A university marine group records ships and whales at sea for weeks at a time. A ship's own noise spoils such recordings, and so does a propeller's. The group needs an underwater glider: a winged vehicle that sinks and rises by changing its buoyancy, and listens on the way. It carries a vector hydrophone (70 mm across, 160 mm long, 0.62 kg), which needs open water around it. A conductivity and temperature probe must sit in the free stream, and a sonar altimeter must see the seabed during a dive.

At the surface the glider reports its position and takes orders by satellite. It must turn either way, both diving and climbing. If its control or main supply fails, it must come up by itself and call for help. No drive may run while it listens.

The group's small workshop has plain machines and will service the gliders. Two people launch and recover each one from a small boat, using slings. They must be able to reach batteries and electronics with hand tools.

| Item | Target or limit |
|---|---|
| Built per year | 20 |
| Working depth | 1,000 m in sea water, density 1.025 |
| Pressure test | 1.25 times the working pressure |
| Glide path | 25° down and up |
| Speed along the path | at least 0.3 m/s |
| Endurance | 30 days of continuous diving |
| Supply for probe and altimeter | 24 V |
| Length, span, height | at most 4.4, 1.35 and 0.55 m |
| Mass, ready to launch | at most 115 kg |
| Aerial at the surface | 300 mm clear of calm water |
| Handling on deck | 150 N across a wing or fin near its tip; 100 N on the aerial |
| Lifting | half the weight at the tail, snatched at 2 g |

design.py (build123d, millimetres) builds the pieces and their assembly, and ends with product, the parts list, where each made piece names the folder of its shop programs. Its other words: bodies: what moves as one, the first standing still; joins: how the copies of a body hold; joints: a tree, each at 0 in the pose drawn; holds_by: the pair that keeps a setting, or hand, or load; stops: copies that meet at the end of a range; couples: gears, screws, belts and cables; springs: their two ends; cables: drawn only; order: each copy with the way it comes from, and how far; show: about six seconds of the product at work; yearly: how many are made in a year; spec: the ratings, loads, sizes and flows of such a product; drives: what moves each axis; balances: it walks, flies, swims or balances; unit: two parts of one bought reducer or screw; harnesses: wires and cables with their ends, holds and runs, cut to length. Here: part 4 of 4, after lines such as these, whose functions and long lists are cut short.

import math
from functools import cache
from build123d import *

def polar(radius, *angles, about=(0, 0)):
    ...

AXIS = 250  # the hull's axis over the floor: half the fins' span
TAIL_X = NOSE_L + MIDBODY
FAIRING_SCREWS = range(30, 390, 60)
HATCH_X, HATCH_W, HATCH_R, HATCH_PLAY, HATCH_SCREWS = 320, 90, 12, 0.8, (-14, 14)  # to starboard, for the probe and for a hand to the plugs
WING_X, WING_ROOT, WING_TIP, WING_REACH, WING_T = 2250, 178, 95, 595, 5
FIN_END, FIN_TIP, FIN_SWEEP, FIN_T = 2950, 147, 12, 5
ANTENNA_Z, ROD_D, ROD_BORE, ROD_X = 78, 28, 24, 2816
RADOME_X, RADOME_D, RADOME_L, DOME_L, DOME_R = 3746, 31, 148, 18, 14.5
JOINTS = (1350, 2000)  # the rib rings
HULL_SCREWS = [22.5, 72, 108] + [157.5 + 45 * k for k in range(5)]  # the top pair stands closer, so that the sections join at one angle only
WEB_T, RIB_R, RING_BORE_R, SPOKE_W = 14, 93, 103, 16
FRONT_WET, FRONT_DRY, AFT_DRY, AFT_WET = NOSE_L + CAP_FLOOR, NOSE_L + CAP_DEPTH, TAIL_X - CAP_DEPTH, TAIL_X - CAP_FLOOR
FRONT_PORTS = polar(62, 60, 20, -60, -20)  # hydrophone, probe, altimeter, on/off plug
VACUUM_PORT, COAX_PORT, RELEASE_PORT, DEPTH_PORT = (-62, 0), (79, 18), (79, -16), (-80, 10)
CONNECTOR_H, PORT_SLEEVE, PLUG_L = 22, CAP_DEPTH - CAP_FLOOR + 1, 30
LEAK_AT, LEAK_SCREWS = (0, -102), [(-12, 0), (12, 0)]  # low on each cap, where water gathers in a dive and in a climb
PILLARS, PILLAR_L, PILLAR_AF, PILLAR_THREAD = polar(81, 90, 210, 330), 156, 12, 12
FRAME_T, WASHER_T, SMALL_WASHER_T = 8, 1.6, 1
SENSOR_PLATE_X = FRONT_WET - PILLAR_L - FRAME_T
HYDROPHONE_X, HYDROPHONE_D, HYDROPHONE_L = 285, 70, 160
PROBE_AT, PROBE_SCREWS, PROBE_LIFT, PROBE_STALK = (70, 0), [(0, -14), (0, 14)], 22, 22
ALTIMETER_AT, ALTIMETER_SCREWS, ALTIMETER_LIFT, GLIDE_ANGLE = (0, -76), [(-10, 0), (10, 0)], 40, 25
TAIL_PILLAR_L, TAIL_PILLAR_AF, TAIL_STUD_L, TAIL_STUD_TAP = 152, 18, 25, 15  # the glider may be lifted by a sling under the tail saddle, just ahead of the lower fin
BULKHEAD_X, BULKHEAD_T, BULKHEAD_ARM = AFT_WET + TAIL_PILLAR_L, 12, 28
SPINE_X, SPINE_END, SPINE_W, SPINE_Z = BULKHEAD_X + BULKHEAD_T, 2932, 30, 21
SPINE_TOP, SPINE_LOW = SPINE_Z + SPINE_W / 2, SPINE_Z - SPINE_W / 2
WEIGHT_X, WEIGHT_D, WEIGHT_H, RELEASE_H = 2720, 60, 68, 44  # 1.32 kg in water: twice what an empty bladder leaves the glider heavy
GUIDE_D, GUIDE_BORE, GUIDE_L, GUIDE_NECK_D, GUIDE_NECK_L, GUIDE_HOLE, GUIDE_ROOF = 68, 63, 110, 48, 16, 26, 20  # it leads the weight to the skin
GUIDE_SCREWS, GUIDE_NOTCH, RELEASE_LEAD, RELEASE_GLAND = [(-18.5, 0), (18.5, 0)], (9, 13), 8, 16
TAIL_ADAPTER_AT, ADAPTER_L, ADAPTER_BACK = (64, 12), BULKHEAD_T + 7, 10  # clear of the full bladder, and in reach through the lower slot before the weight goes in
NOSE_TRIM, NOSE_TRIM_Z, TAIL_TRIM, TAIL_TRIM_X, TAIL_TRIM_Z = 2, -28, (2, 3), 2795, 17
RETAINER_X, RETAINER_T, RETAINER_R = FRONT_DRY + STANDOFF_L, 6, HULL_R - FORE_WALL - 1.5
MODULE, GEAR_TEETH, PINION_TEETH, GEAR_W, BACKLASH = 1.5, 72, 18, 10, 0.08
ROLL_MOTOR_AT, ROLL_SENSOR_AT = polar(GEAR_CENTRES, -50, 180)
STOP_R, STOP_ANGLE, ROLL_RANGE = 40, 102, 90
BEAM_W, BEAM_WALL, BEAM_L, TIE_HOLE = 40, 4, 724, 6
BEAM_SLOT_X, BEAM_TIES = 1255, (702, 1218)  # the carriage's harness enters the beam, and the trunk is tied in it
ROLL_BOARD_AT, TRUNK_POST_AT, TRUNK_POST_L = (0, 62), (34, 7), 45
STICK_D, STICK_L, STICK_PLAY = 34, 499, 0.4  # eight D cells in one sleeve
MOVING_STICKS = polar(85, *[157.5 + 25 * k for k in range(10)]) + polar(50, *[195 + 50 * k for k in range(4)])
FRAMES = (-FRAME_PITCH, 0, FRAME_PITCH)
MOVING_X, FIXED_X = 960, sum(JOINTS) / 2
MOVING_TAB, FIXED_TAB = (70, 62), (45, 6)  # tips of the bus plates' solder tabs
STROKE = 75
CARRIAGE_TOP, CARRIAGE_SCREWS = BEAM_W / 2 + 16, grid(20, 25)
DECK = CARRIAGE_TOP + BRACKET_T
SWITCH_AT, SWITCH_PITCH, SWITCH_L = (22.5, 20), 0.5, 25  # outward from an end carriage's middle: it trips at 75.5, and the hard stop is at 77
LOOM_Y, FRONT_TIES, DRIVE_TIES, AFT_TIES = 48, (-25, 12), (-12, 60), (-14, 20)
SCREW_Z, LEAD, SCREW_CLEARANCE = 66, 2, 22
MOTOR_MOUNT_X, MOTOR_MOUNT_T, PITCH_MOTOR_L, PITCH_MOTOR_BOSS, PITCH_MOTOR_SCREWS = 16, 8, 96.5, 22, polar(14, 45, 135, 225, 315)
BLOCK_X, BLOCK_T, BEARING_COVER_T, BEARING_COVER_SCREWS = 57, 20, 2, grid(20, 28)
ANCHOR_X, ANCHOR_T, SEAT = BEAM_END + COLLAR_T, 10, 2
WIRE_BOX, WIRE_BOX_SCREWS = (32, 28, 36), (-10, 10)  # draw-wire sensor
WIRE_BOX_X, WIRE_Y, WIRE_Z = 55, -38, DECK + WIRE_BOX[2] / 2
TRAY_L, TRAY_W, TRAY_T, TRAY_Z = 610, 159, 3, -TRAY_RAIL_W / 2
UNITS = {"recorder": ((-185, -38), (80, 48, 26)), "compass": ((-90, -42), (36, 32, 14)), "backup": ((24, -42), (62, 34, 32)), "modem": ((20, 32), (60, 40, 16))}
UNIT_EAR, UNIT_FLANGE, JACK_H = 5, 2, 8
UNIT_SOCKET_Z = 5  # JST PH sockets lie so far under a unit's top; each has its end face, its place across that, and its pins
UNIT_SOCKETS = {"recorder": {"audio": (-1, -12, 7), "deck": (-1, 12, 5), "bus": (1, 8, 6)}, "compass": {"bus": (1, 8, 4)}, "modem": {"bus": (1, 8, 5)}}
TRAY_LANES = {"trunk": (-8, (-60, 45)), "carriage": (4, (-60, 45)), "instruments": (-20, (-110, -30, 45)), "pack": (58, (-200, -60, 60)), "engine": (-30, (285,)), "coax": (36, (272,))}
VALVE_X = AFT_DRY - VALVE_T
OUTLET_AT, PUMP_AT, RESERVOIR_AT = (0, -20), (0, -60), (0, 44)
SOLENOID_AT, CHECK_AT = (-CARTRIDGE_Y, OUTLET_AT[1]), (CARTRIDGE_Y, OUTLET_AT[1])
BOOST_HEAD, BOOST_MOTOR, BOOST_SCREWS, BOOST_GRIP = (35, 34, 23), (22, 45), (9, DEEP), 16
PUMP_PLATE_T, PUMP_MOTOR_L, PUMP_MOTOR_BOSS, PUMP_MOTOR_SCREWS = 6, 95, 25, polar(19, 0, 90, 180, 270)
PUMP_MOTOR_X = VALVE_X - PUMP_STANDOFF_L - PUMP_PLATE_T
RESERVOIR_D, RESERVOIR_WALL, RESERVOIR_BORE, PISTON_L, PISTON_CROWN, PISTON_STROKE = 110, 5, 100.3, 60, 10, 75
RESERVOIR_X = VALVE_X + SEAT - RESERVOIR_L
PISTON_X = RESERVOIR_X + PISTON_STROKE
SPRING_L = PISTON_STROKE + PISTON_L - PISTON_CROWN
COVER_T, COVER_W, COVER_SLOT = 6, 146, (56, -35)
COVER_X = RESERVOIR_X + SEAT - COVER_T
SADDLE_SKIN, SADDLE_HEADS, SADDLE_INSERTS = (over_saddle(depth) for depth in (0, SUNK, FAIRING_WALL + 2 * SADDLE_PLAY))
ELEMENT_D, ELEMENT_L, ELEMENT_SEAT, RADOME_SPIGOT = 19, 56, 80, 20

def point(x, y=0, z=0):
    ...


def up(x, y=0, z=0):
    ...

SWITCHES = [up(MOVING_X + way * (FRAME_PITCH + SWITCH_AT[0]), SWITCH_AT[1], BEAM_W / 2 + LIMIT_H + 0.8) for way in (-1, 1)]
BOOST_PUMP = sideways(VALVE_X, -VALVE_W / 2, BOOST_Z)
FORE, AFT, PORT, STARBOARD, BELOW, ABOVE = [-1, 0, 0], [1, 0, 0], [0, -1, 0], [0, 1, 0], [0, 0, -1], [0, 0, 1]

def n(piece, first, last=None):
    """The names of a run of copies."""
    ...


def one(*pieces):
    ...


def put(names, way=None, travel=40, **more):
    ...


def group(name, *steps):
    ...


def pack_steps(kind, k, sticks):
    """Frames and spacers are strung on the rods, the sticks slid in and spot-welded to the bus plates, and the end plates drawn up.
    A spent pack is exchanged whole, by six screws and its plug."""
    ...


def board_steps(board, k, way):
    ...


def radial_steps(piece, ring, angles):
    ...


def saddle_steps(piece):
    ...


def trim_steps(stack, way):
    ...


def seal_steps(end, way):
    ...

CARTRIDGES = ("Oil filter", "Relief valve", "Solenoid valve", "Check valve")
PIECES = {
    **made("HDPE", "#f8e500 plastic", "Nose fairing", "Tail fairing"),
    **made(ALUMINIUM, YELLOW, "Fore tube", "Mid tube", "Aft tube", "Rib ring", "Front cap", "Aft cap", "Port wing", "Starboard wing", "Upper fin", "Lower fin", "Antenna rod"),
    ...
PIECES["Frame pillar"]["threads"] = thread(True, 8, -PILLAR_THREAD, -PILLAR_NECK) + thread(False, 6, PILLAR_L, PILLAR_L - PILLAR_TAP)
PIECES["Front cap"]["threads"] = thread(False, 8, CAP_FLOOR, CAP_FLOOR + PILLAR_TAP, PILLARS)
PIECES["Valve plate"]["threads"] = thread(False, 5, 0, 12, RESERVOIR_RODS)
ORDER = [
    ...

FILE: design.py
    group("bearing block", put("Bearing block-1"), put(["Screw bearing outer-2", "Screw bearing inner-2"], FORE), put(one("Screw bearing outer", "Screw bearing inner"), FORE),
          put("Bearing cover-1", FORE), put(n("Cover screw", 1, 4), FORE)),
    group("pitch drive", put("@sleeve"), put("@bearing block", FORE, 50), put("Bearing nut-1", FORE), put("@pitch motor", FORE), put("Set screw-4", STARBOARD)),
    group("beam", put("Beam-1"), put("Slot grommet-1", ABOVE), put(["Guide rail-1", *n("Carriage", 1, 3)], ABOVE), put([f"Rail screw-{k}" for k in (1, 2, 4, 5, 8, 9, 11, 12)], ABOVE),
          put([f"Rail screw-{k}" for k in (3, 6, 7, 10)], ABOVE, aside={carriage: [60, 0, 0] for carriage in n("Carriage", 1, 3)}), put(n("Limit block", 1, 2), ABOVE), put(n("Limit screw", 1, 4), ABOVE),
          put("@front journal", FORE, 50), put("@aft journal", AFT, 50), put(n("Beam screw", 1, 4), PORT), put(n("Beam screw", 5, 8), STARBOARD),
          put(one("Front bracket", "Aft bracket"), ABOVE, 60), put("@drive bracket", ABOVE, 60), put(n("Carriage screw", 1, 12), ABOVE, 60), put(n("Limit switch", 1, 2), ABOVE, 60),
          put("@pitch drive", path=[[-2.5, 0, 0], [0, 0, 60]]), put(n("Anchor screw", 1, 4), AFT), put(n("Block bolt", 1, 4), ABOVE, 60), *board_steps("Drive board-2", 1, ABOVE),
          put("@roll drive", FORE, 60), put("Shaft circlip-1", FORE, 60)),
    group("fixed battery", *pack_steps("Fixed", 1, n("Battery stick", 15, 19))),
    group("fore ring", put("Rib ring-1"), *seal_steps(1, FORE), *seal_steps(2, AFT)),
    group("aft ring", put("Rib ring-2"), *seal_steps(3, FORE), *seal_steps(4, AFT)),
    group("mid chassis", put("@fixed battery"), put("Tray-1", ABOVE), put(n("Tray rail", 1, 2), ABOVE), put(n("Tray screw", 1, 6), ABOVE),
          put(one("Acoustic recorder", "Compass", "Backup battery", "Satellite modem"), ABOVE), put(n("Unit screw", 1, 8), ABOVE), *board_steps("Main board-1", 2, ABOVE),
          put("@fore ring", FORE, 50), put(n("Ring screw", 1, 2), FORE, 70)),
    group("pump motor", put("Pump motor plate-1"), put(one("Pump motor", "Pump motor shaft"), FORE), put(n("Pump motor screw", 1, 4), AFT), put("Pump coupling-1", AFT), put("Set screw-5", STARBOARD)),
    group("piston", put("Piston-1"), put("Piston O-ring-1", AFT), put("Draw-wire end-2", FORE, 60)),
    group("cover", put("Reservoir cover-1"), put("Draw-wire sensor-2", FORE), put(n("Draw-wire screw", 3, 4), AFT)),
    *[group(name, put(one(name)), put(f"Head O-ring-{k}", AFT), put(f"Cartridge O-ring-{k}", AFT)) for k, name in enumerate(CARTRIDGES, 1)],
    group("engine", put("Valve plate-1"), put([*n("Gallery plug", 1, 2), "Gallery plug-5"], BELOW), put("Gallery plug-7", PORT), put(["Gallery plug-3", "Gallery plug-4", "Gallery plug-6"], STARBOARD),
          *[put(f"@{name}", FORE) for name in CARTRIDGES], put("Boost pump-1", PORT), put(n("Boost pump screw", 1, 2), PORT),
          put(n("Pump standoff", 1, 4), FORE, 60), put(one("Pump", "Pump shaft"), FORE, 70), put(n("Pump screw", 1, 4), FORE, 80),
          put("@pump motor", FORE), put(n("Standoff screw", 4, 7), FORE, 120), put("Set screw-6", STARBOARD, 70), put("Reservoir O-ring-1", FORE, 180), put("Reservoir-1", FORE, 180),
          put("@piston", FORE, 150), put("Piston spring-1", FORE, 140), put(n("Reservoir rod", 1, 3), FORE, 230), put("@cover", FORE), put(n("Lock nut", 13, 15), FORE),
          *board_steps("Pump board-1", 3, FORE), put("Port O-ring-1", AFT)),
    group("aft cabin", put("Aft cap-1"), *seal_steps(5, FORE), put(["Bulkhead connector-5", *one("Coax feedthrough", "Depth sensor")], AFT, 90), put("Anode-2", AFT, 80), put("Anode screw-2", AFT, 90),
          put("Bladder-1", AFT, 80), put(n("Clamp sleeve", 1, 8), AFT, 130), put("Bladder clamp-1", AFT, 130), put(n("Clamp screw", 1, 8), AFT, 140),
          put("Leak probe-2", FORE), put(n("Probe screw", 3, 4), FORE), put(n("Valve plate pin", 1, 2), FORE), put("@engine", FORE), put(n("Valve plate screw", 1, 4), FORE, 280),
          put("Gallery plug-8", ABOVE),  # after 1.17 litres of oil are filled in under vacuum, so that the bladder empties just before the piston stops
          put("Aft tube-1", FORE, 400), *radial_steps("Hull screw", 5, HULL_SCREWS)),
    group("hydrophone", put("Hydrophone-1"), put("Hydrophone spider-1", AFT, 60), put("Hydrophone spider-2", FORE, 60)),
    group("nose sensors", put("Sensor plate-1"), put(n("Cage post", 1, 3), FORE), put(n("Plate washer", 1, 3), AFT), put(n("Post screw", 1, 3), AFT),
          put(one("CT probe", "Altimeter"), AFT), put(n("Plate washer", 4, 7), FORE, 160), put(n("Sensor screw", 1, 4), FORE, 170),
          put(n("Nose trim stud", 1, 2), AFT, 100), put(n("Large washer", 4, 5), FORE, 160), put(n("Trim nut", 7, 8), FORE, 160), *trim_steps(0, AFT), put("@hydrophone", FORE, 150)),
    group("saddle", put("Tail saddle-1"), *saddle_steps("Saddle insert")),
    group("tail frame", put("Tail bulkhead-1"), put("Coax adapter-1", FORE), put("Tail spine-1", AFT), put(n("Spine screw", 1, 4), FORE),
          put("Release-1", BELOW, 110), put("Release washer-1", ABOVE, 70), put("Release nut-1", ABOVE, 70),
          put("@saddle", BELOW, 70), put(n("Tail washer", 5, 6), BELOW, 70), put(n("Saddle bolt", 1, 2), BELOW, 120),
          put(n("Tail trim stud", 1, 2), PORT, 170), *trim_steps(1, PORT), *trim_steps(2, STARBOARD)),
    group("antenna", put("Antenna socket-1"), put(n("Insert", 1, 4), BELOW), put("Upper fin-1", ABOVE, 50), put("Antenna rod-1", AFT, 150), put("Radome-1", AFT),
          put("Antenna element-1", AFT, 80), put("Radome cap-1", AFT)),
    group("lower fin", put("Fin foot-1"), put("Lower fin-1", BELOW), put(n("Fin screw", 1, 3), STARBOARD)),

    put("Front cap-1"), *seal_steps(0, AFT), put([*n("Bulkhead connector", 1, 4), "Vacuum plug-1", "Anode-1"], FORE, 90), put("Anode screw-1", FORE, 90),
    put(n("Long standoff", 1, 3), AFT), put("Leak probe-1", AFT, 70), put(n("Probe screw", 1, 2), AFT, 70), put("@beam", AFT, 60), put(n("Standoff screw", 1, 3), AFT),
    put("@moving battery", BELOW, 130), put(n("Hanger screw", 1, 6), ABOVE, 70),  # it lies on a trestle until its aft end plate is inside the fore tube
    put("Fore tube-1", AFT, 920), *radial_steps("Hull screw", 0, HULL_SCREWS),
    put("@mid chassis", AFT, 70), *radial_steps("Hull screw", 1, HULL_SCREWS),
    put("Mid tube-1", AFT, 660), *radial_steps("Hull screw", 2, HULL_SCREWS),
    put("@aft ring", AFT, 60), *radial_steps("Hull screw", 3, HULL_SCREWS), put(n("Ring screw", 3, 4), AFT, 70),
    put("@aft cabin", AFT, 60), *radial_steps("Hull screw", 4, HULL_SCREWS),
    put(n("Frame pillar", 1, 3), FORE, 90), put("@nose sensors", FORE, 70), put(n("Large washer", 1, 3), FORE), put(n("Pillar screw", 1, 3), FORE),
    put(n("Pillar stud", 1, 3), AFT, 140), put(n("Tail pillar", 1, 3), AFT, 140), put("@tail frame", AFT), put(n("Bulkhead washer", 1, 3), AFT), put(n("Bulkhead screw", 1, 3), AFT),
    put("Cable plug-4", path=[[60, 0, 0], [0, 60, 0]]),
    put("Tail fairing-1", AFT, 400), *radial_steps("Fairing screw", 1, FAIRING_SCREWS), *saddle_steps("Saddle screw"),
    put("@antenna", ABOVE, 100), put("@lower fin", BELOW, 130), put(n("Tail washer", 1, 4), BELOW, 240), put(n("Tail bolt", 1, 4), BELOW, 300),
    put("Weight guide-1", BELOW, 130), put(n("Guide screw", 1, 2), BELOW, 130), put("Ejector spring-1", BELOW, 110), put("Drop weight-1", BELOW, 90),
    put(one("Port wing", "Starboard wing"), ABOVE, 130), put(n("Wing screw", 1, 10), ABOVE), put(n("Ledge nut", 1, 10), BELOW),
    put([*n("Cable plug", 1, 2), "Switch plug-1"], path=[[-60, 0, 0], [0, 110, 0]]), put("Cable plug-3", path=[[-60, 0, 0], [0, 0, -90]]),
    put("Nose fairing-1", FORE, 340), *radial_steps("Fairing screw", 0, FAIRING_SCREWS), put("Nose hatch-1", STARBOARD, 60), *radial_steps("Hatch screw", 0, HATCH_SCREWS),
]

# ---- Wiring
# Rails
#   PACK, FIXED  24 V from the moving and the fixed battery, each through a 7 A fuse; every stick has its own diode
#   +24V         behind the main board's switch, which the plug behind the nose hatch turns on
#   +24E         the same behind a 7 A fuse: 5.5 A to the pump board, where the valve's COIL and the boost pump's FEED have 1 A each of their own
#   +24R, +24P   the same behind a 3 A fuse each: the roll and the pitch board, which take it as +24F through 2 A of their own
#   +24A         the same behind a 0.5 A fuse: recorder
#   +24C, +24S   the same behind a switch of the controller and a 0.5 A fuse each: probe and altimeter, the only 24 V in the sea
#   +5V, +3V3    1 A converters on the boards: compass; controllers and position sensors
#   BACKUP       14.4 V, 2 A fuse, measured by the controller: watchdog, release and modem; the plug starts it, and it holds itself on until the watchdog lets go
#   BURN         the same, only while the watchdog fires; BURN_RET is switched too, so the wetted wire is dead until then
#   +5VM         the modem's own 1 A converter, fed by +24V or BACKUP through two diodes and a 0.75 A fuse
# Drives and sensors
#   roll motor 1.1 A, pitch motor 1.1 A   H-bridge of a drive board each, run one at a time: Roll motor, Pitch motor
#   roll angle, battery position, limits  inputs of the drive boards: Roll sensor, Pitch sensor, Carriage
#   pump 4.8 A, boost 0.3 A, valve 0.5 A  transistors of the pump board: Pump, Boost pump, Valve; the boost pump starts first
#   depth, piston position                inputs of the pump board: Depth sensor, Piston sensor
#   leaks, cabin vacuum                   inputs of the roll and the pump board: Fore leak probe, Aft leak probe; barometer on the main board
#   release 1 A                           watchdog of the main board: Aft trunk, Engine lead, Release lead, Release
#   modem                                 the controller, or the watchdog once it has fired the release: Modem
#   hydrophone, probe, altimeter          recorder and main board: their own cables, Fore trunk, Recorder lead, Fore lead; screens are grounded at the recorder
#   deck link                             Ethernet of the recorder, which relays to the CAN bus; the deck cable goes in place of the on/off plug and has its bridge
def plug(board, ref, **more):
    return {"board": board, "ref": ref, **more}


def end(copy, at, out, by="lead", **more):
    return {"on": copy, "by": by, "at": at, "out": out, **more}


def unit_plug(copy, name, socket="bus"):
    (x, y), (length, _, height) = UNITS[name]
    way, across, pins = UNIT_SOCKETS[name][socket]
    return end(copy, point(FIXED_X + x + way * length / 2, y + across, TRAY_Z + height - UNIT_SOCKET_Z), [way, 0, 0], f"JST PH {pins}", row=STARBOARD)


def tie(copy, at, along=AFT, **more):
    return {"tie": copy, "at": at, "along": along, **more}


def tape(copy, at, along=AFT, **more):
    return {"by": "tape", "on": copy, "at": at, "along": along, **more}


def tray_ties(lane, d):
    y, stations = TRAY_LANES[lane]
    return {f"t{k}": tie("Tray-1", point(FIXED_X + x, y, TRAY_Z + d / 2)) for k, x in enumerate(stations, 1)}


def spoke_tape(y, d):
    return {"ring": tape("Rib ring-2", point(JOINTS[1], y, (SPOKE_W + d) / 2), after="Ring screw-3")}


def reservoir_tapes(angle, d):
    side = polar((RESERVOIR_D + d) / 2, angle, about=RESERVOIR_AT)[0]
    return {f"t{k}": tape("Reservoir-1", point(RESERVOIR_X + x, *side)) for k, x in ((1, 135), (2, 60))}


def inline(by, at, out, **more):
    return {"by": by, "at": at, "out": out, "row": STARBOARD, **more}


def wires(a, b, size, cores, amps=0.05, first=(1, 1)):
    """Wires between pins that follow each other at both ends; cores is 'net colour, net colour'."""
    return [[net, f"{a}.{first[0] + k}", f"{b}.{first[1] + k}", f"{size} {colour}", amps] for k, (net, colour) in enumerate(map(str.split, cores.split(", ")))]


def cable(kind, d, cores, a="a", b="b", amps=0.05, first=(1, 1)):
    return {"kind": kind, "d": d, "from": a, "to": b, "cores": [[net, str(first[0] + k), str(first[1] + k), colour, amps] for k, (net, colour) in enumerate(map(str.split, cores.split(", ")))]}


def carriage_bus(a, b, rail="+24F"):
    return [*wires(a, b, "AWG22 silicone", f"{rail} red", 1.2), *wires(a, b, "AWG18 silicone", "GND black", 5.5, (2, 2)), *wires(a, b, "AWG22 silicone", CAN, first=(3, 3)),
            *wires(a, b, "AWG18 silicone", "PACK orange", 5.5, (5, 5))]


def roll_bus(a, b, rail="+24F"):
    return wires(a, b, "AWG22 silicone", f"{rail} red, GND black", 1.2) + wires(a, b, "AWG22 silicone", CAN, first=(3, 3))


def braided(*via):
    return {"via": list(via), "cover": "braid"}


def link(name, after, a, b, way, cover=None, **more):
    """A harness without branches."""
    return {"name": name, "after": after, "ends": {"a": a, "b": b}, "runs": [{"via": ["a", *way, "b"], **({"cover": cover} if cover else {})}], **more}


def wet_plug(k, x, port, out):
    return end(f"Bulkhead connector-{k + (k > 3)}", point(x + out[0] * (CONNECTOR_H + PLUG_L), *port), out, "M12 8", drawn=f"Cable plug-{k}")


MAIN, ROLL_NODE, PITCH_NODE, PUMP_NODE = "Main board-1", "Drive board-1", "Drive board-2", "Pump board-1"
CUPS = {"by": "solder", "row": STARBOARD, "pitch": 1.3}
CAN = "CANH yellow, CANL green"
NOSE_LINES = {"probe": "+24C red, GND black, CT_TX white, CT_RX grey", "sonar": "+24S red, GND black, ALT_TX blue, ALT_RX violet", "switch": "SWITCH orange, GND black, ARM brown"}
CHANNELS = "PREAMP red, AGND black, P white, VX yellow, VY green, VZ blue, SCREEN grey"
DECK_LINK = "ETH_TXP yellow, ETH_TXN orange, ETH_RXP white, ETH_RXN blue, ETH_SCREEN grey"
AUDIO_CABLE, DECK_CABLE = ("6x0.08 screened robot cable", 3.2, CHANNELS), ("4x0.08 screened twisted-pair robot cable", 3, DECK_LINK)
# At 1.62 GHz the two cables lose 0.45 and 0.52 dB a metre: 1.6 dB from modem to antenna, with the feedthrough and four joints.
DRY_COAX = [{"kind": "LMR-200 low-loss coax", "d": 5, "from": "a", "to": "b", "amps": 0.2}]
WET_COAX = [{"kind": "RG402 flexible solid-PTFE coax", "d": 4.2, "from": "a", "to": "b", "amps": 0.2}]
FRONT_LEADS, AFT_LEADS = FRONT_WET + PORT_SLEEVE, AFT_WET - PORT_SLEEVE
LOOM = [MOVING_X + frame + x for frame, stations in zip(FRAMES, (FRONT_TIES, DRIVE_TIES, AFT_TIES)) for x in stations]
TOP_STICK = MOVING_STICKS[9]
BUS_PAIR, COAX_PAIR = point(2095, -35, -85), point(2095, 35, -85)  # the mid and the aft cabin part here, with slack to plug them
TRUNK_PAIR, SCREENED_PAIR, CARRIAGE_PAIR = point(1440, 1, 10), point(1440, -16, 34), point(1440, 20, 30)  # they follow the aft bearing out of its seat when the fore cabin is drawn off by 110
LEAK_LINE = wires("a", "b", "AWG26 PTFE", "LEAK white, GND black")
ENGINE_BUS = [*wires("a", "b", "AWG18 silicone", "+24E red, GND black", 5.5), *wires("a", "b", "AWG22 silicone", CAN, first=(3, 3)), *wires("a", "b", "AWG22 silicone", "BURN orange, BURN_RET blue", 1, (5, 5))]

HARNESSES = [
    link("Roll motor", "Tie post-1", end("Roll motor-1", point(RETAINER_X - 16.5, ROLL_MOTOR_AT[0] - 99, ROLL_MOTOR_AT[1]), PORT, "solder", row=ABOVE, pitch=20), plug(ROLL_NODE, "J3"),
         [75, point(550, -80, -40), "t", 100, point(540, -72, 28), point(530, -45, 48)], holds={"t": tape("Roll sensor-1", point(550, ROLL_SENSOR_AT[0] - 18.6), ABOVE)},
         wires=wires("a", "b", "AWG22 silicone", "MA red, MB black", 1.1)),
    link("Roll sensor", "Tie post-1", end("Roll sensor-1", point(RETAINER_X - 26, *ROLL_SENSOR_AT), FORE), plug(ROLL_NODE, "J4"), [115, point(522, -56, 22), point(522, -38, 60)], "twisted",
         wires=wires("a", "b", "AWG26 PTFE", "+3V3 orange, WIPER white, GND black")),
    link("Pitch motor", "Board screw-5", end("Pitch motor-1", point(MOVING_X + MOTOR_MOUNT_X - PITCH_MOTOR_L - 6, 0, SCREW_Z), FORE, "solder", row=STARBOARD, pitch=24), plug(PITCH_NODE, "J3"),
         [105, point(805, -6, 78)], wires=wires("a", "b", "AWG22 silicone", "MA red, MB black", 1.1)),
    link("Pitch sensor", "Board screw-5", end("Draw-wire sensor-1", point(MOVING_X + WIRE_BOX_X - WIRE_BOX[0] / 2, WIRE_Y, WIRE_Z), FORE), plug(PITCH_NODE, "J4"),
         [60, "t1", 150, "t2", 105, point(792, -42, 62), point(778, -10, 76)], "twisted",
         holds={"t1": tie("Drive bracket-1", point(LOOM[2], -LOOM_Y, DECK + 1.1)), "t2": tie("Front bracket-1", point(LOOM[0], -LOOM_Y, DECK + 1.1))},
         wires=wires("a", "b", "AWG26 PTFE", "+3V3 orange, WIPER white, GND black")),
    {"name": "Moving pack", "after": "Lock nut-4",
     "ends": {"board": plug(PITCH_NODE, "J2", after="Hanger screw-1"), "plus": end("Moving bus plate-1", point(MOVING_X - STICK_L / 2, MOVING_TAB[0], MOVING_TAB[1] - 3), AFT, "solder"),
              "minus": end("Moving bus plate-2", point(MOVING_X + STICK_L / 2, MOVING_TAB[0], MOVING_TAB[1] - 3), FORE, "solder")},
     "holds": {f"t{k}": tie("Battery stick-10", point(MOVING_X + (2.5 - k) * 120, TOP_STICK[0], TOP_STICK[1] + STICK_D / 2 + 1.3)) for k in (1, 2, 3, 4)},
     "runs": [["minus", 75, "t1", 123, point(1088, 72, 56), "t2", 123, point(960, 72, 56), "t3", 123, point(832, 72, 56), "t4", 140, point(735, 58, 66), point(720, 22, 90), "board"],
              ["plus", 100, point(722, 52, 72), point(716, 20, 88), "board"]],
     "wires": wires("plus", "board", "AWG18 silicone", "CELLS red", 5.5) + wires("minus", "board", "AWG18 silicone", "GND black", 5.5, (1, 2))},
    {"name": "Carriage", "after": "Board screw-5",  # a rolling loop takes the battery's stroke, and the stretch in the journal twists with the beam
     "ends": {"node": plug(PITCH_NODE, "J1"), "limits": plug(PITCH_NODE, "J5"), "pair": inline("Mini-Fit 2x3", CARRIAGE_PAIR, FORE, mates="Carriage lead.a", fitted_in_place=True),
              **{name: end(f"Limit switch-{k}", list((place * Pos(0, 0, SWITCH_L)).position), ABOVE) for k, (name, place) in enumerate(zip(("fore", "aft"), SWITCHES), 1)}},
     "holds": {**{f"c{k + 1}": tie(f"{('Front', 'Drive', 'Aft')[k // 2]} bracket-1", point(x, LOOM_Y, DECK + 3)) for k, x in enumerate(LOOM)},
               "s1": tie("Screw sleeve-1", point(1170, 13.4, SCREW_Z + 13.4)), "s2": tie("Screw sleeve-1", point(1195, -19, SCREW_Z))},
     "runs": [["node", 105, point(750, 32, 84), point(785, 47, 55), "c1", 39, "c2", 110, "c3", 75, "c4", 60, "c5", 36, "c6"], ["limits", 70, point(778, 34, 72), "c1"], ["limits", 65, point(790, 21, 78), "fore"],
              ["c5", 70, point(1094, 38, 62), point(1104, 27, 72), "aft"],
              ["c6", 250, point(1225, 48, 45), point(1250, 31, 62), point(1225, 14, 80), "s1", 100, point(1146, -5, 86), "s2"],
              braided("s2", 284, point(1228, -12, 48), point(1248, 0, 18), point(1282, 2, 3), point(1360, 3, 2), "pair")],
     "wires": [*carriage_bus("node", "pair"), *wires("fore", "limits", "AWG26 PTFE", "VM brown, LIMF black, GND blue"), *wires("aft", "limits", "AWG26 PTFE", "VM brown, LIMA black, GND blue", first=(1, 4))]},
    link("Carriage lead", "Board screw-9", inline("Mini-Fit 2x3", CARRIAGE_PAIR, AFT, mates="Carriage.pair"), plug(MAIN, "J2"),
         [265, point(1495, 50, 35), point(1512, 70, 55), point(1528, 40, 85), point(1548, 8, 60), point(1575, 4, 8), "t1", 110, "t2", 90, point(1745, 12, 25), point(1758, 19, 38)], "braid",
         holds=tray_ties("carriage", 6), wires=carriage_bus("a", "b", "+24F>+24P")),
    {"name": "Fore trunk", "after": "Anode screw-1",  # soldered to the bare cap; tied inside the beam, it twists in both journals
     "ends": {**{name: end(f"Bulkhead connector-{k}", point(FRONT_LEADS, *port), AFT, **CUPS) for k, (name, port) in enumerate(zip(("phone", "probe", "sonar", "switch"), FRONT_PORTS), 1)},
              "node": plug(ROLL_NODE, "J1", after="Standoff screw-1"), "pair": inline("Micro-Fit 2x8", TRUNK_PAIR, FORE, mates="Fore lead.pair", fitted_in_place=True, after="Standoff screw-1"),
              "screened": inline("Micro-Fit 2x6", SCREENED_PAIR, FORE, mates="Recorder lead.pair", fitted_in_place=True, after="Standoff screw-1")},
     "holds": {"post": tie("Tie post-1", point(528, TRUNK_POST_AT[0]), PORT, after="Standoff screw-1"),
               **{f"b{k}": tie("Beam-1", point(x, 0, BEAM_W / 2 - BEAM_WALL - 4.2), after="Standoff screw-1") for k, x in enumerate(BEAM_TIES, 1)}},
     "runs": [["phone", 126, point(532, 50, 46), point(536, 72, 22), point(530, 55, 1), "post"], ["probe", 48, point(518, 58, 16), "post"], ["sonar", 87, point(520, 38, -46), point(525, 52, -12), "post"],
              ["switch", 50, point(518, 58, -16), "post"], ["node", 145, point(522, 30, 80), point(518, 58, 52), point(525, 56, 8), "post"],
              braided("post", 205, point(536, 7, 0), point(560, 0, 0), point(650, 0, 1), "b1", 518, point(MOVING_X, 0, -4), "b2"),
              braided("b2", 232, point(1255, 0, -3), point(1283, 1, -4), point(1360, 1, -4), "pair"), braided("b2", 240, point(1255, -7, 1), point(1283, -4, 1), point(1360, -4, 1), "screened")],
     "wires": roll_bus("node", "pair") + [wire for k, (name, cores) in enumerate(NOSE_LINES.items()) for wire in wires(name, "pair", "AWG26 PTFE", cores, first=(1, 5 + 4 * k))],
     "cables": [cable(*AUDIO_CABLE, "phone", "screened"), cable(*DECK_CABLE, "switch", "screened", first=(4, 8))]},
    {"name": "Fore lead", "after": "Board screw-9",
     "ends": {"pair": inline("Micro-Fit 2x8", TRUNK_PAIR, AFT, mates="Fore trunk.pair"), "bus": plug(MAIN, "J3"), "nose": plug(MAIN, "J5")},
     "holds": tray_ties("trunk", 5.8),
     "runs": [{"via": ["pair", 265, point(1490, -6, 26), point(1508, -56, 46), point(1532, -44, 86), point(1556, -14, 60), point(1578, -8, 16), "t1"], "cover": "braid"},
              ["t1", 110, "t2", 80, point(1743, -4, 18), point(1755, -2, 30), "bus"], ["t2", 95, point(1745, -10, 20), point(1765, -13, 32), "nose"]],
     "wires": roll_bus("pair", "bus", "+24F>+24R") + wires("pair", "nose", "AWG26 PTFE", ", ".join(NOSE_LINES.values()), first=(5, 1))},
    {"name": "Recorder lead", "after": "Board screw-9",
     "ends": {"pair": inline("Micro-Fit 2x6", SCREENED_PAIR, AFT, mates="Fore trunk.screened"), **{name: unit_plug("Acoustic recorder-1", "recorder", name) for name in ("audio", "deck")}},
     "runs": [["pair", 235, point(1482, -22, 58), point(1455, -42, 78), point(1412, -58, 52), point(1415, -55, 18), "audio"],
              ["pair", 225, point(1482, -14, 58), point(1455, -24, 80), point(1412, -38, 52), point(1415, -32, 18), "deck"]],
     "cables": [cable(*AUDIO_CABLE, "pair", "audio"), cable(*DECK_CABLE, "pair", "deck", first=(8, 1))]},

    {"name": "Fixed pack", "after": "Board screw-9",
     "ends": {"main": plug(MAIN, "J1"), "plus": end("Fixed bus plate-2", point(FIXED_X + STICK_L / 2, FIXED_TAB[0], FIXED_TAB[1] - 3), FORE, "solder"),
              "minus": end("Fixed bus plate-1", point(FIXED_X - STICK_L / 2, FIXED_TAB[0], FIXED_TAB[1] - 3), AFT, "solder")},
     "holds": tray_ties("pack", 2.5),
     "runs": [["minus", 54, "t1", 145, "t2", 125, "t3", 135, point(1815, 54, 25), point(1828, 45, 36), "main"], ["plus", 115, point(1900, 44, 18), point(1855, 41, 38), "main"]],
     "wires": wires("plus", "main", "AWG18 silicone", "FIXED red", 5.5) + wires("minus", "main", "AWG18 silicone", "GND black", 5.5, (1, 2))},
    {"name": "Instruments", "after": "Board screw-9",
     "ends": {"recorder": unit_plug("Acoustic recorder-1", "recorder"), "compass": unit_plug("Compass-1", "compass"), "j7": plug(MAIN, "J7"), "j8": plug(MAIN, "J8")},
     "holds": tray_ties("instruments", 5),
     "runs": [{"via": ["recorder", 45, "t1", 82, "t2", 76, "t3"], "cover": "braid"}, ["t3", 70, point(1742, -21, 14), point(1753, -21, 24), "j7"], ["compass", 50, "t2"],
              ["t3", 125, point(1742, -17, 25), point(1768, 0, 44), "j8"]],
     "wires": wires("recorder", "j8", "AWG26 PTFE", f"+24A red, GND black, {CAN}, RECORD white, GND black") + wires("compass", "j7", "AWG26 PTFE", "+5V orange, GND black, SCL blue, SDA violet")},
    link("Backup", "Board screw-9", end("Backup battery-1", point(FIXED_X + UNITS["backup"][0][0] + UNITS["backup"][1][0] / 2, -40, 18), AFT), plug(MAIN, "J9"), [55, point(1758, -39, 28)],
         wires=wires("a", "b", "AWG22 silicone", "BACKUP_IN red, GND black", 1)),
    link("Modem", "Board screw-9", unit_plug("Satellite modem-1", "modem"), plug(MAIN, "J6"), [65, point(1745, 40, 16), point(1760, 42, 25)],
         wires=wires("a", "b", "AWG26 PTFE", "+5VM orange, GND black, SAT_TX white, SAT_RX grey, SAT_ON blue", 0.5)),
    link("Aft trunk", "Board screw-9", plug(MAIN, "J4"), inline("Mini-Fit 2x3", BUS_PAIR, FORE, mates="Engine lead.a"),
         [110, point(1900, -24, 38), point(1930, -28, 8), "t1", 49, "ring", 160, point(2035, -50, 0), point(2045, -45, -60)], "spiral", holds={**tray_ties("engine", 7), **spoke_tape(-45, 7.4)}, wires=ENGINE_BUS),
    link("Engine lead", "Board screw-13", inline("Mini-Fit 2x3", BUS_PAIR, AFT, mates="Aft trunk.b"), plug(PUMP_NODE, "J1"),
         [430, point(2166, -50, -40), point(2166, -50, 50), point(2120, 0, 70), point(2110, 10, 0), point(2176, 2, -35)], "spiral", wires=ENGINE_BUS),
    link("Pump", "Board screw-13", end("Pump motor-1", point(PUMP_MOTOR_X - PUMP_MOTOR_L - 6, *PUMP_AT), FORE, "solder", row=STARBOARD, pitch=34.6), plug(PUMP_NODE, "J2"),
         [140, point(2271, 25, -52), point(COVER_X + 3, 54, -45), point(2211, 48, -46)], wires=wires("a", "b", "AWG18 silicone", "PUMP black, +24E red", 4.8)),
    link("Boost pump", "Board screw-13", end("Boost pump-1", list((BOOST_PUMP * Pos(-BOOST_MOTOR[1], 0, BOOST_HEAD[2] / 2)).position), FORE), plug(PUMP_NODE, "J8"),
         [110, "t", 110, point(2280, -42, -52), point(COVER_X + 3, -52, -43), "cover", 125, point(2225, -42, -84), point(2200, -10, -84)],
         holds={"t": tape("Pump motor-1", point(PUMP_MOTOR_X - 65, PUMP_AT[0] - 27.2, PUMP_AT[1])), "cover": tape("Reservoir cover-1", point(COVER_X - 1.2, -50, -64), BELOW)},
         wires=[["BOOST", "a.1", "b.1", "AWG22 PTFE black", 0.3], ["FEED", "a.2", "b.4", "AWG22 PTFE red", 0.3]]),
    link("Release lead", "Valve plate screw-3", end("Bulkhead connector-5", point(AFT_LEADS, *RELEASE_PORT), FORE, **CUPS), plug(PUMP_NODE, "J7"),
         [126, point(2446, 74, -12), "t1", 80, "t2", 145, point(COVER_X + 3, 55, -24), point(2213, 42, -30)], holds=reservoir_tapes(-45, 2),
         wires=[["BURN", "a.1", "b.1", "AWG24 PTFE orange", 1], ["BURN_RET", "a.2", "b.3", "AWG24 PTFE blue", 1]]),
    link("Valve", "Board screw-13", end("Solenoid valve-1", point(VALVE_X - 47, *SOLENOID_AT), FORE), plug(PUMP_NODE, "J3"),
         [110, "t", 140, point(COVER_X + 3, -56, -36), point(2213, -46, -40)], holds={"t": reservoir_tapes(235, 2.4)["t2"]}, wires=wires("a", "b", "AWG22 PTFE", "VALVE black, COIL red", 0.5)),
    link("Depth sensor", "Valve plate screw-3", end("Depth sensor-1", point(AFT_LEADS, *DEPTH_PORT), FORE), plug(PUMP_NODE, "J5", fitted_in_place=True),
         [121, point(2446, -74, 8), "t1", 80, "t2", 155, point(COVER_X + 3, -55, -24), point(2210, -52, -48)], holds=reservoir_tapes(220, 2),
         wires=wires("a", "b", "AWG26 PTFE", "+3V3 orange, DEPTH white, GND black")),
    link("Piston sensor", "Board screw-13", end("Draw-wire sensor-2", point(COVER_X - WIRE_BOX[0], *RESERVOIR_AT), FORE), plug(PUMP_NODE, "J4"), [155, point(2196, -18, 20), point(2200, -33, -55)], "twisted",
         wires=wires("a", "b", "AWG26 PTFE", "+3V3 orange, PISTON white, GND black")),
    link("Fore leak probe", "Probe screw-1", end("Leak probe-1", point(FRONT_DRY + 7, *LEAK_AT), AFT), plug(ROLL_NODE, "J6", after="Standoff screw-1"),
         [60, point(520, -14, -94), "t1", 70, "t2", 65, point(520, -22, 34)], holds={f"t{k}": tape("Front cap-1", point(FRONT_DRY + 1, -26, z), ABOVE) for k, z in ((1, -62), (2, 5))}, wires=LEAK_LINE),
    link("Aft leak probe", "Valve plate screw-3", end("Leak probe-2", point(AFT_DRY - 7, *LEAK_AT), FORE), plug(PUMP_NODE, "J6"),
         [120, point(2420, 0, -97), "t1", 66, "t2", 170, point(2280, -40, -66), point(COVER_X + 3, -56, -49), point(2212, -48, -70)],
         holds={f"t{k}": tape("Pump motor-1", point(PUMP_MOTOR_X - x, PUMP_AT[0], PUMP_AT[1] - 27)) for k, x in ((1, 15), (2, 80))}, wires=LEAK_LINE),
    link("Modem coax", "Board screw-9", end("Satellite modem-1", point(FIXED_X + UNITS["modem"][0][0], UNITS["modem"][0][1], TRAY_Z + UNITS["modem"][1][2] + JACK_H), ABOVE, "SMA"),
         inline("SMA", COAX_PAIR, FORE, mates="Cabin coax.b"), [300, point(1730, 31, 64), point(1860, 30, 52), "t1", 57, "ring", 142, point(2038, 40, -20), point(2038, 37, -56)],
         holds={**tray_ties("coax", 5.2), **spoke_tape(42, 5.2)}, cables=DRY_COAX),
    link("Cabin coax", "Valve plate screw-3", end("Coax feedthrough-1", point(AFT_LEADS, *COAX_PORT), FORE), inline("SMA", COAX_PAIR, AFT, mates="Modem coax.b", fitted_in_place=True),
         [116, point(2446, 74, 18), "t1", 77, "t2", 67, "edge", 240, point(2165, 72, 22), point(2135, 64, -6), point(2147, 55, -32), point(2160, 46, -58)],
         holds={**reservoir_tapes(-25, 5.1), "edge": tape("Reservoir cover-1", point(COVER_X + COVER_T / 2, COVER_W / 2 + 2.6, 20))}, cables=DRY_COAX),
    link("Tail coax", "Cable plug-4", end("Coax feedthrough-1", point(AFT_WET + CONNECTOR_H, *COAX_PORT), AFT, "SMA"), end("Coax adapter-1", point(BULKHEAD_X - ADAPTER_BACK, *TAIL_ADAPTER_AT), FORE),
         [109, point(2613, 72, 15)], cables=WET_COAX),
    link("Antenna lead", "Radome cap-1", end("Antenna element-1", point(RADOME_X + ELEMENT_SEAT, 0, ANTENNA_Z), FORE), end("Coax adapter-1", point(BULKHEAD_X + ADAPTER_L, *TAIL_ADAPTER_AT), AFT, "SMA", after="@antenna"),
         [1190, point(3700, 0, ANTENNA_Z), point(2830, 0, ANTENNA_Z), point(2775, 0, ANTENNA_Z)], cables=WET_COAX),
    link("Release", "Cable plug-4", end("Release-1", point(WEIGHT_X, RELEASE_GLAND, SPINE_LOW - RELEASE_LEAD), STARBOARD), wet_plug(4, AFT_WET, RELEASE_PORT, AFT), [141, point(2716, 50, -6), point(2688, 70, -10), "t", 60],
         holds={"t": tie("Tail pillar-3", point(2630, PILLARS[2][0], PILLARS[2][1] + TAIL_PILLAR_AF / 2 + 2.1))}, cables=[cable("2x0.34 polyurethane cable", 4, "BURN brown, BURN_RET blue", amps=1)]),
    link("Hydrophone", "Cable plug-3", end("Hydrophone-1", point(HYDROPHONE_X + 14), AFT), wet_plug(1, FRONT_WET, FRONT_PORTS[0], FORE), [165, point(338, -5, 5), point(376, 5, 48)],
         cables=[cable("6x0.14 screened polyurethane cable", 5, CHANNELS)]),
    link("Probe", "Cable plug-3", end("CT probe-1", point(SENSOR_PLATE_X + FRAME_T + PROBE_LIFT + 26, *PROBE_AT), AFT), wet_plug(2, FRONT_WET, FRONT_PORTS[1], FORE), [68],
         cables=[cable("4x0.14 polyurethane cable", 4, "+24C brown, GND blue, CT_TX white, CT_RX black")]),
    link("Altimeter", "Cable plug-3", end("Altimeter-1", point(SENSOR_PLATE_X + FRAME_T + ALTIMETER_LIFT, 26, ALTIMETER_AT[1]), STARBOARD), wet_plug(3, FRONT_WET, FRONT_PORTS[2], FORE),
         [90, point(376, 48, -72), point(402, 38, -59)],
         cables=[cable("4x0.14 polyurethane cable", 4, "+24S brown, GND blue, ALT_TX white, ALT_RX black")]),
]

product = {
    "name": "Acoustic underwater glider",
    "yearly": 20,
    "pieces": PIECES,
    "bodies": {
        "hull": one("Front cap"),
        "beam": [*one("Beam", "Roll gear", "Guide rail", "Anchor arm", "Screw sleeve", "Lead nut", "Draw-wire end", "Slot grommet"), *n("Journal", 1, 2), *n("Journal liner", 1, 4),
                 *n("Beam bearing inner", 1, 2), *n("Shaft circlip", 1, 2),
                 "Stop pin-3", *n("Collar screw", 1, 8), *n("Beam screw", 1, 8), *n("Rail screw", 1, 12), *n("Limit block", 1, 2), *n("Limit screw", 1, 4), *n("Flange screw", 1, 4), *n("Anchor screw", 1, 4)],
        "battery": [*one("Front bracket", "Drive bracket", "Aft bracket", "Motor mount", "Pitch motor", "Bearing block", "Bearing cover", "Draw-wire sensor"), *n("Carriage", 1, 3),
                    *n("Carriage screw", 1, 12), *n("Hanger screw", 1, 6), *n("Limit switch", 1, 2), *n("Pitch motor screw", 1, 4), *n("Screw bearing outer", 1, 2), *n("Cover screw", 1, 4),
                    *n("Block bolt", 1, 4), *n("Draw-wire screw", 1, 2), *n("Battery stick", 1, 14), *n("Moving cell frame", 1, 3), *n("Moving bus plate", 1, 2), *n("Moving end plate", 1, 2),
                    *n("Pack spacer", 1, 12), *n("Pack rod", 1, 3), *n("Lock nut", 1, 6), "Drive board-2", *n("Board standoff", 5, 8), *n("Board screw", 5, 8)],
        "pitch screw": [*one("Lead screw", "Pitch motor shaft", "Coupling", "Bearing nut"), *n("Screw bearing inner", 1, 2), *n("Set screw", 3, 4)],
        "roll pinion": one("Roll motor shaft", "Pinion", "Set screw"),
        "sensor pinion": ["Roll sensor shaft-1", "Pinion-2", "Set screw-2"],
        "pump rotor": [*one("Pump motor shaft", "Pump shaft", "Pump coupling"), *n("Set screw", 5, 6)],
        "piston": [*one("Piston", "Piston O-ring"), "Draw-wire end-2"],
    },
    "joints": [
        # Roll and pitch have the controller's ranges; pins meet at 93 degrees and the limit blocks at 77.
        {"name": "roll", "type": "hinge", "on": "hull", "moves": "beam", "at": point(MOVING_X), "axis": AFT, "range": [-ROLL_RANGE, ROLL_RANGE]},
        {"name": "pitch", "type": "slide", "on": "beam", "moves": "battery", "at": point(MOVING_X, 0, CARRIAGE_TOP), "axis": AFT, "range": [-STROKE, STROKE]},
        # Oil moves the piston, 1 mm for 53 turns of the pump, and the check and solenoid valves hold it; the bladder stays drawn half full
        {"name": "buoyancy", "type": "slide", "on": "hull", "moves": "piston", "at": point(PISTON_X, *RESERVOIR_AT), "axis": AFT, "range": [-PISTON_STROKE, PISTON_STROKE], "holds_by": "load"},
        {"name": "pump", "type": "hinge", "on": "hull", "moves": "pump rotor", "at": point(PUMP_MOTOR_X, *PUMP_AT), "axis": AFT},
        {"name": "pitch screw", "type": "hinge", "on": "battery", "moves": "pitch screw", "at": point(MOVING_X + BLOCK_X, 0, SCREW_Z), "axis": AFT},
        {"name": "roll pinion", "type": "hinge", "on": "hull", "moves": "roll pinion", "at": point(RETAINER_X, *ROLL_MOTOR_AT), "axis": AFT},
        {"name": "sensor pinion", "type": "hinge", "on": "hull", "moves": "sensor pinion", "at": point(RETAINER_X, *ROLL_SENSOR_AT), "axis": AFT},
    ],
    "couples": [
        {"follows": "roll pinion", "drive": "roll", "ratio": -GEAR_TEETH / PINION_TEETH, "between": ["Pinion-1", "Roll gear-1"]},
        {"follows": "sensor pinion", "drive": "roll", "ratio": -GEAR_TEETH / PINION_TEETH, "between": ["Pinion-2", "Roll gear-1"]},
        {"follows": "pitch screw", "drive": "pitch", "ratio": 360 / LEAD, "between": one("Lead screw", "Lead nut"), "unit": True},
    ],
    "stops": [
        {"joint": "buoyancy", "at": PISTON_STROKE, "between": one("Piston", "Valve plate")},
        {"joint": "buoyancy", "at": -PISTON_STROKE, "between": one("Piston", "Reservoir cover")},
    ],
    "drives": [
        {"joint": "roll", "by": one("Roll motor", "Roll motor shaft"), "rated": 13, "peak": 18, "speed": 12},  # 3.5 N m through 4 to 1, the peak at the driver's 1.5 A; the worm holds it
        {"joint": "pitch", "by": one("Pitch motor", "Pitch motor shaft"), "rated": 1000, "peak": 1400, "speed": 3},  # 1.5 N m on a self-locking screw
        {"joint": "pump", "by": one("Pump motor", "Pump motor shaft"), "rated": 0.3, "peak": 0.4, "speed": 18000},  # 0.28 N m and about 0.4 litres a minute at 100 bar
    ],
    "joins": [
        *[[f"Stop pin-{k}", "Retaining ring-1", "press"] for k in (1, 2)], ["Stop pin-3", "Roll gear-1", "press"], *[[pin, "Aft cap-1", "press"] for pin in n("Valve plate pin", 1, 2)],
        *[[copy, f"Journal-{k}", "press"] for k in (1, 2) for copy in (f"Beam bearing inner-{k}", *n("Journal liner", 2 * k - 1, 2 * k))],
        *[[f"Shaft circlip-{k}", f"Journal-{k}", "snap"] for k in (1, 2)], ["Bore circlip-1", "Retaining ring-1", "snap"],
        *[[insert, "Antenna socket-1", "press"] for insert in n("Insert", 1, 4)], *[[insert, "Tail saddle-1", "press"] for insert in n("Saddle insert", 1, 2)],  # knurled and melted in
        *[[stick, plate, "weld"] for sticks, kind in ((n("Battery stick", 1, 14), "Moving"), (n("Battery stick", 15, 19), "Fixed")) for stick in sticks for plate in n(f"{kind} bus plate", 1, 2)],
        *[[*one(*pair), "glue"] for pair in (("Upper fin", "Antenna socket"), ("Antenna rod", "Antenna socket"), ("Radome", "Antenna rod"), ("Antenna element", "Radome"), ("Radome cap", "Radome"))],
    ],
    "springs": [{"copy": "Piston spring-1", "from": ["hull", point(RESERVOIR_X, *RESERVOIR_AT)], "to": ["piston", point(RESERVOIR_X + SPRING_L, *RESERVOIR_AT)]},
                {"copy": "Ejector spring-1", "from": ["hull", point(WEIGHT_X, 0, SPINE_LOW - RELEASE_H)], "to": ["hull", point(WEIGHT_X, 0, SPINE_LOW - GUIDE_ROOF)]}],
    "cables": [  # the two sensors' draw wires
        {"d": 0.5, "finish": "stainless steel", "through": [["battery", point(MOVING_X + WIRE_BOX_X + WIRE_BOX[0] / 2 + 5, WIRE_Y, WIRE_Z), AFT], ["beam", point(ANCHOR_X - 6, WIRE_Y, WIRE_Z), AFT]]},
        {"d": 0.5, "finish": "stainless steel", "through": [["hull", point(COVER_X + 5, *RESERVOIR_AT), AFT], ["piston", point(RESERVOIR_X + SPRING_L - 6, *RESERVOIR_AT), AFT]]},
    ],
    "harnesses": HARNESSES,
    "order": ORDER,
    "show": [
        {"move": {"buoyancy": -70, "pitch": -65}, "seconds": 1.5},
        {"move": {"roll": 70}, "seconds": 1},
        {"move": {"roll": -70}, "seconds": 1.5},
        {"move": {"pump": 3600, "buoyancy": 70, "pitch": 65, "roll": 0}, "seconds": 2.5},
    ],
    "balances": True,  # it swims; ashore it lies in a cradle
    "spec": {
        "size": [RADOME_X + RADOME_L + DOME_L, 2 * WING_REACH, 2 * AXIS], "grams": 100000, "volts": 24, "ip": 68,
        "loads": [
            {"on": "Port wing-1", "newtons": 150, "way": ABOVE, "at": point(WING_X + WING_ROOT - WING_TIP / 2, 45 - WING_REACH)},
            *[{"on": f"{fin} fin-1", "newtons": 150, "way": STARBOARD, "at": point(FIN_END - FIN_TIP / 2, 0, way * (AXIS - 30))} for fin, way in (("Upper", 1), ("Lower", -1))],
            {"on": "Radome-1", "newtons": 100, "way": ABOVE, "at": point(RADOME_X + RADOME_L / 2, 0, ANTENNA_Z)},
            {"on": "Tail spine-1", "newtons": 1000, "way": ABOVE, "at": point(TAIL_TRIM_X, 0, SPINE_Z)},  # half its weight, snatched at 2 g
            *[{"on": "Tail fairing-1", "newtons": 500, "way": ABOVE, "at": list((up(TAIL_X) * place).position)} for place in SADDLE_SKIN],  # the same, where the sling bears on each flank
        ],
    },
}
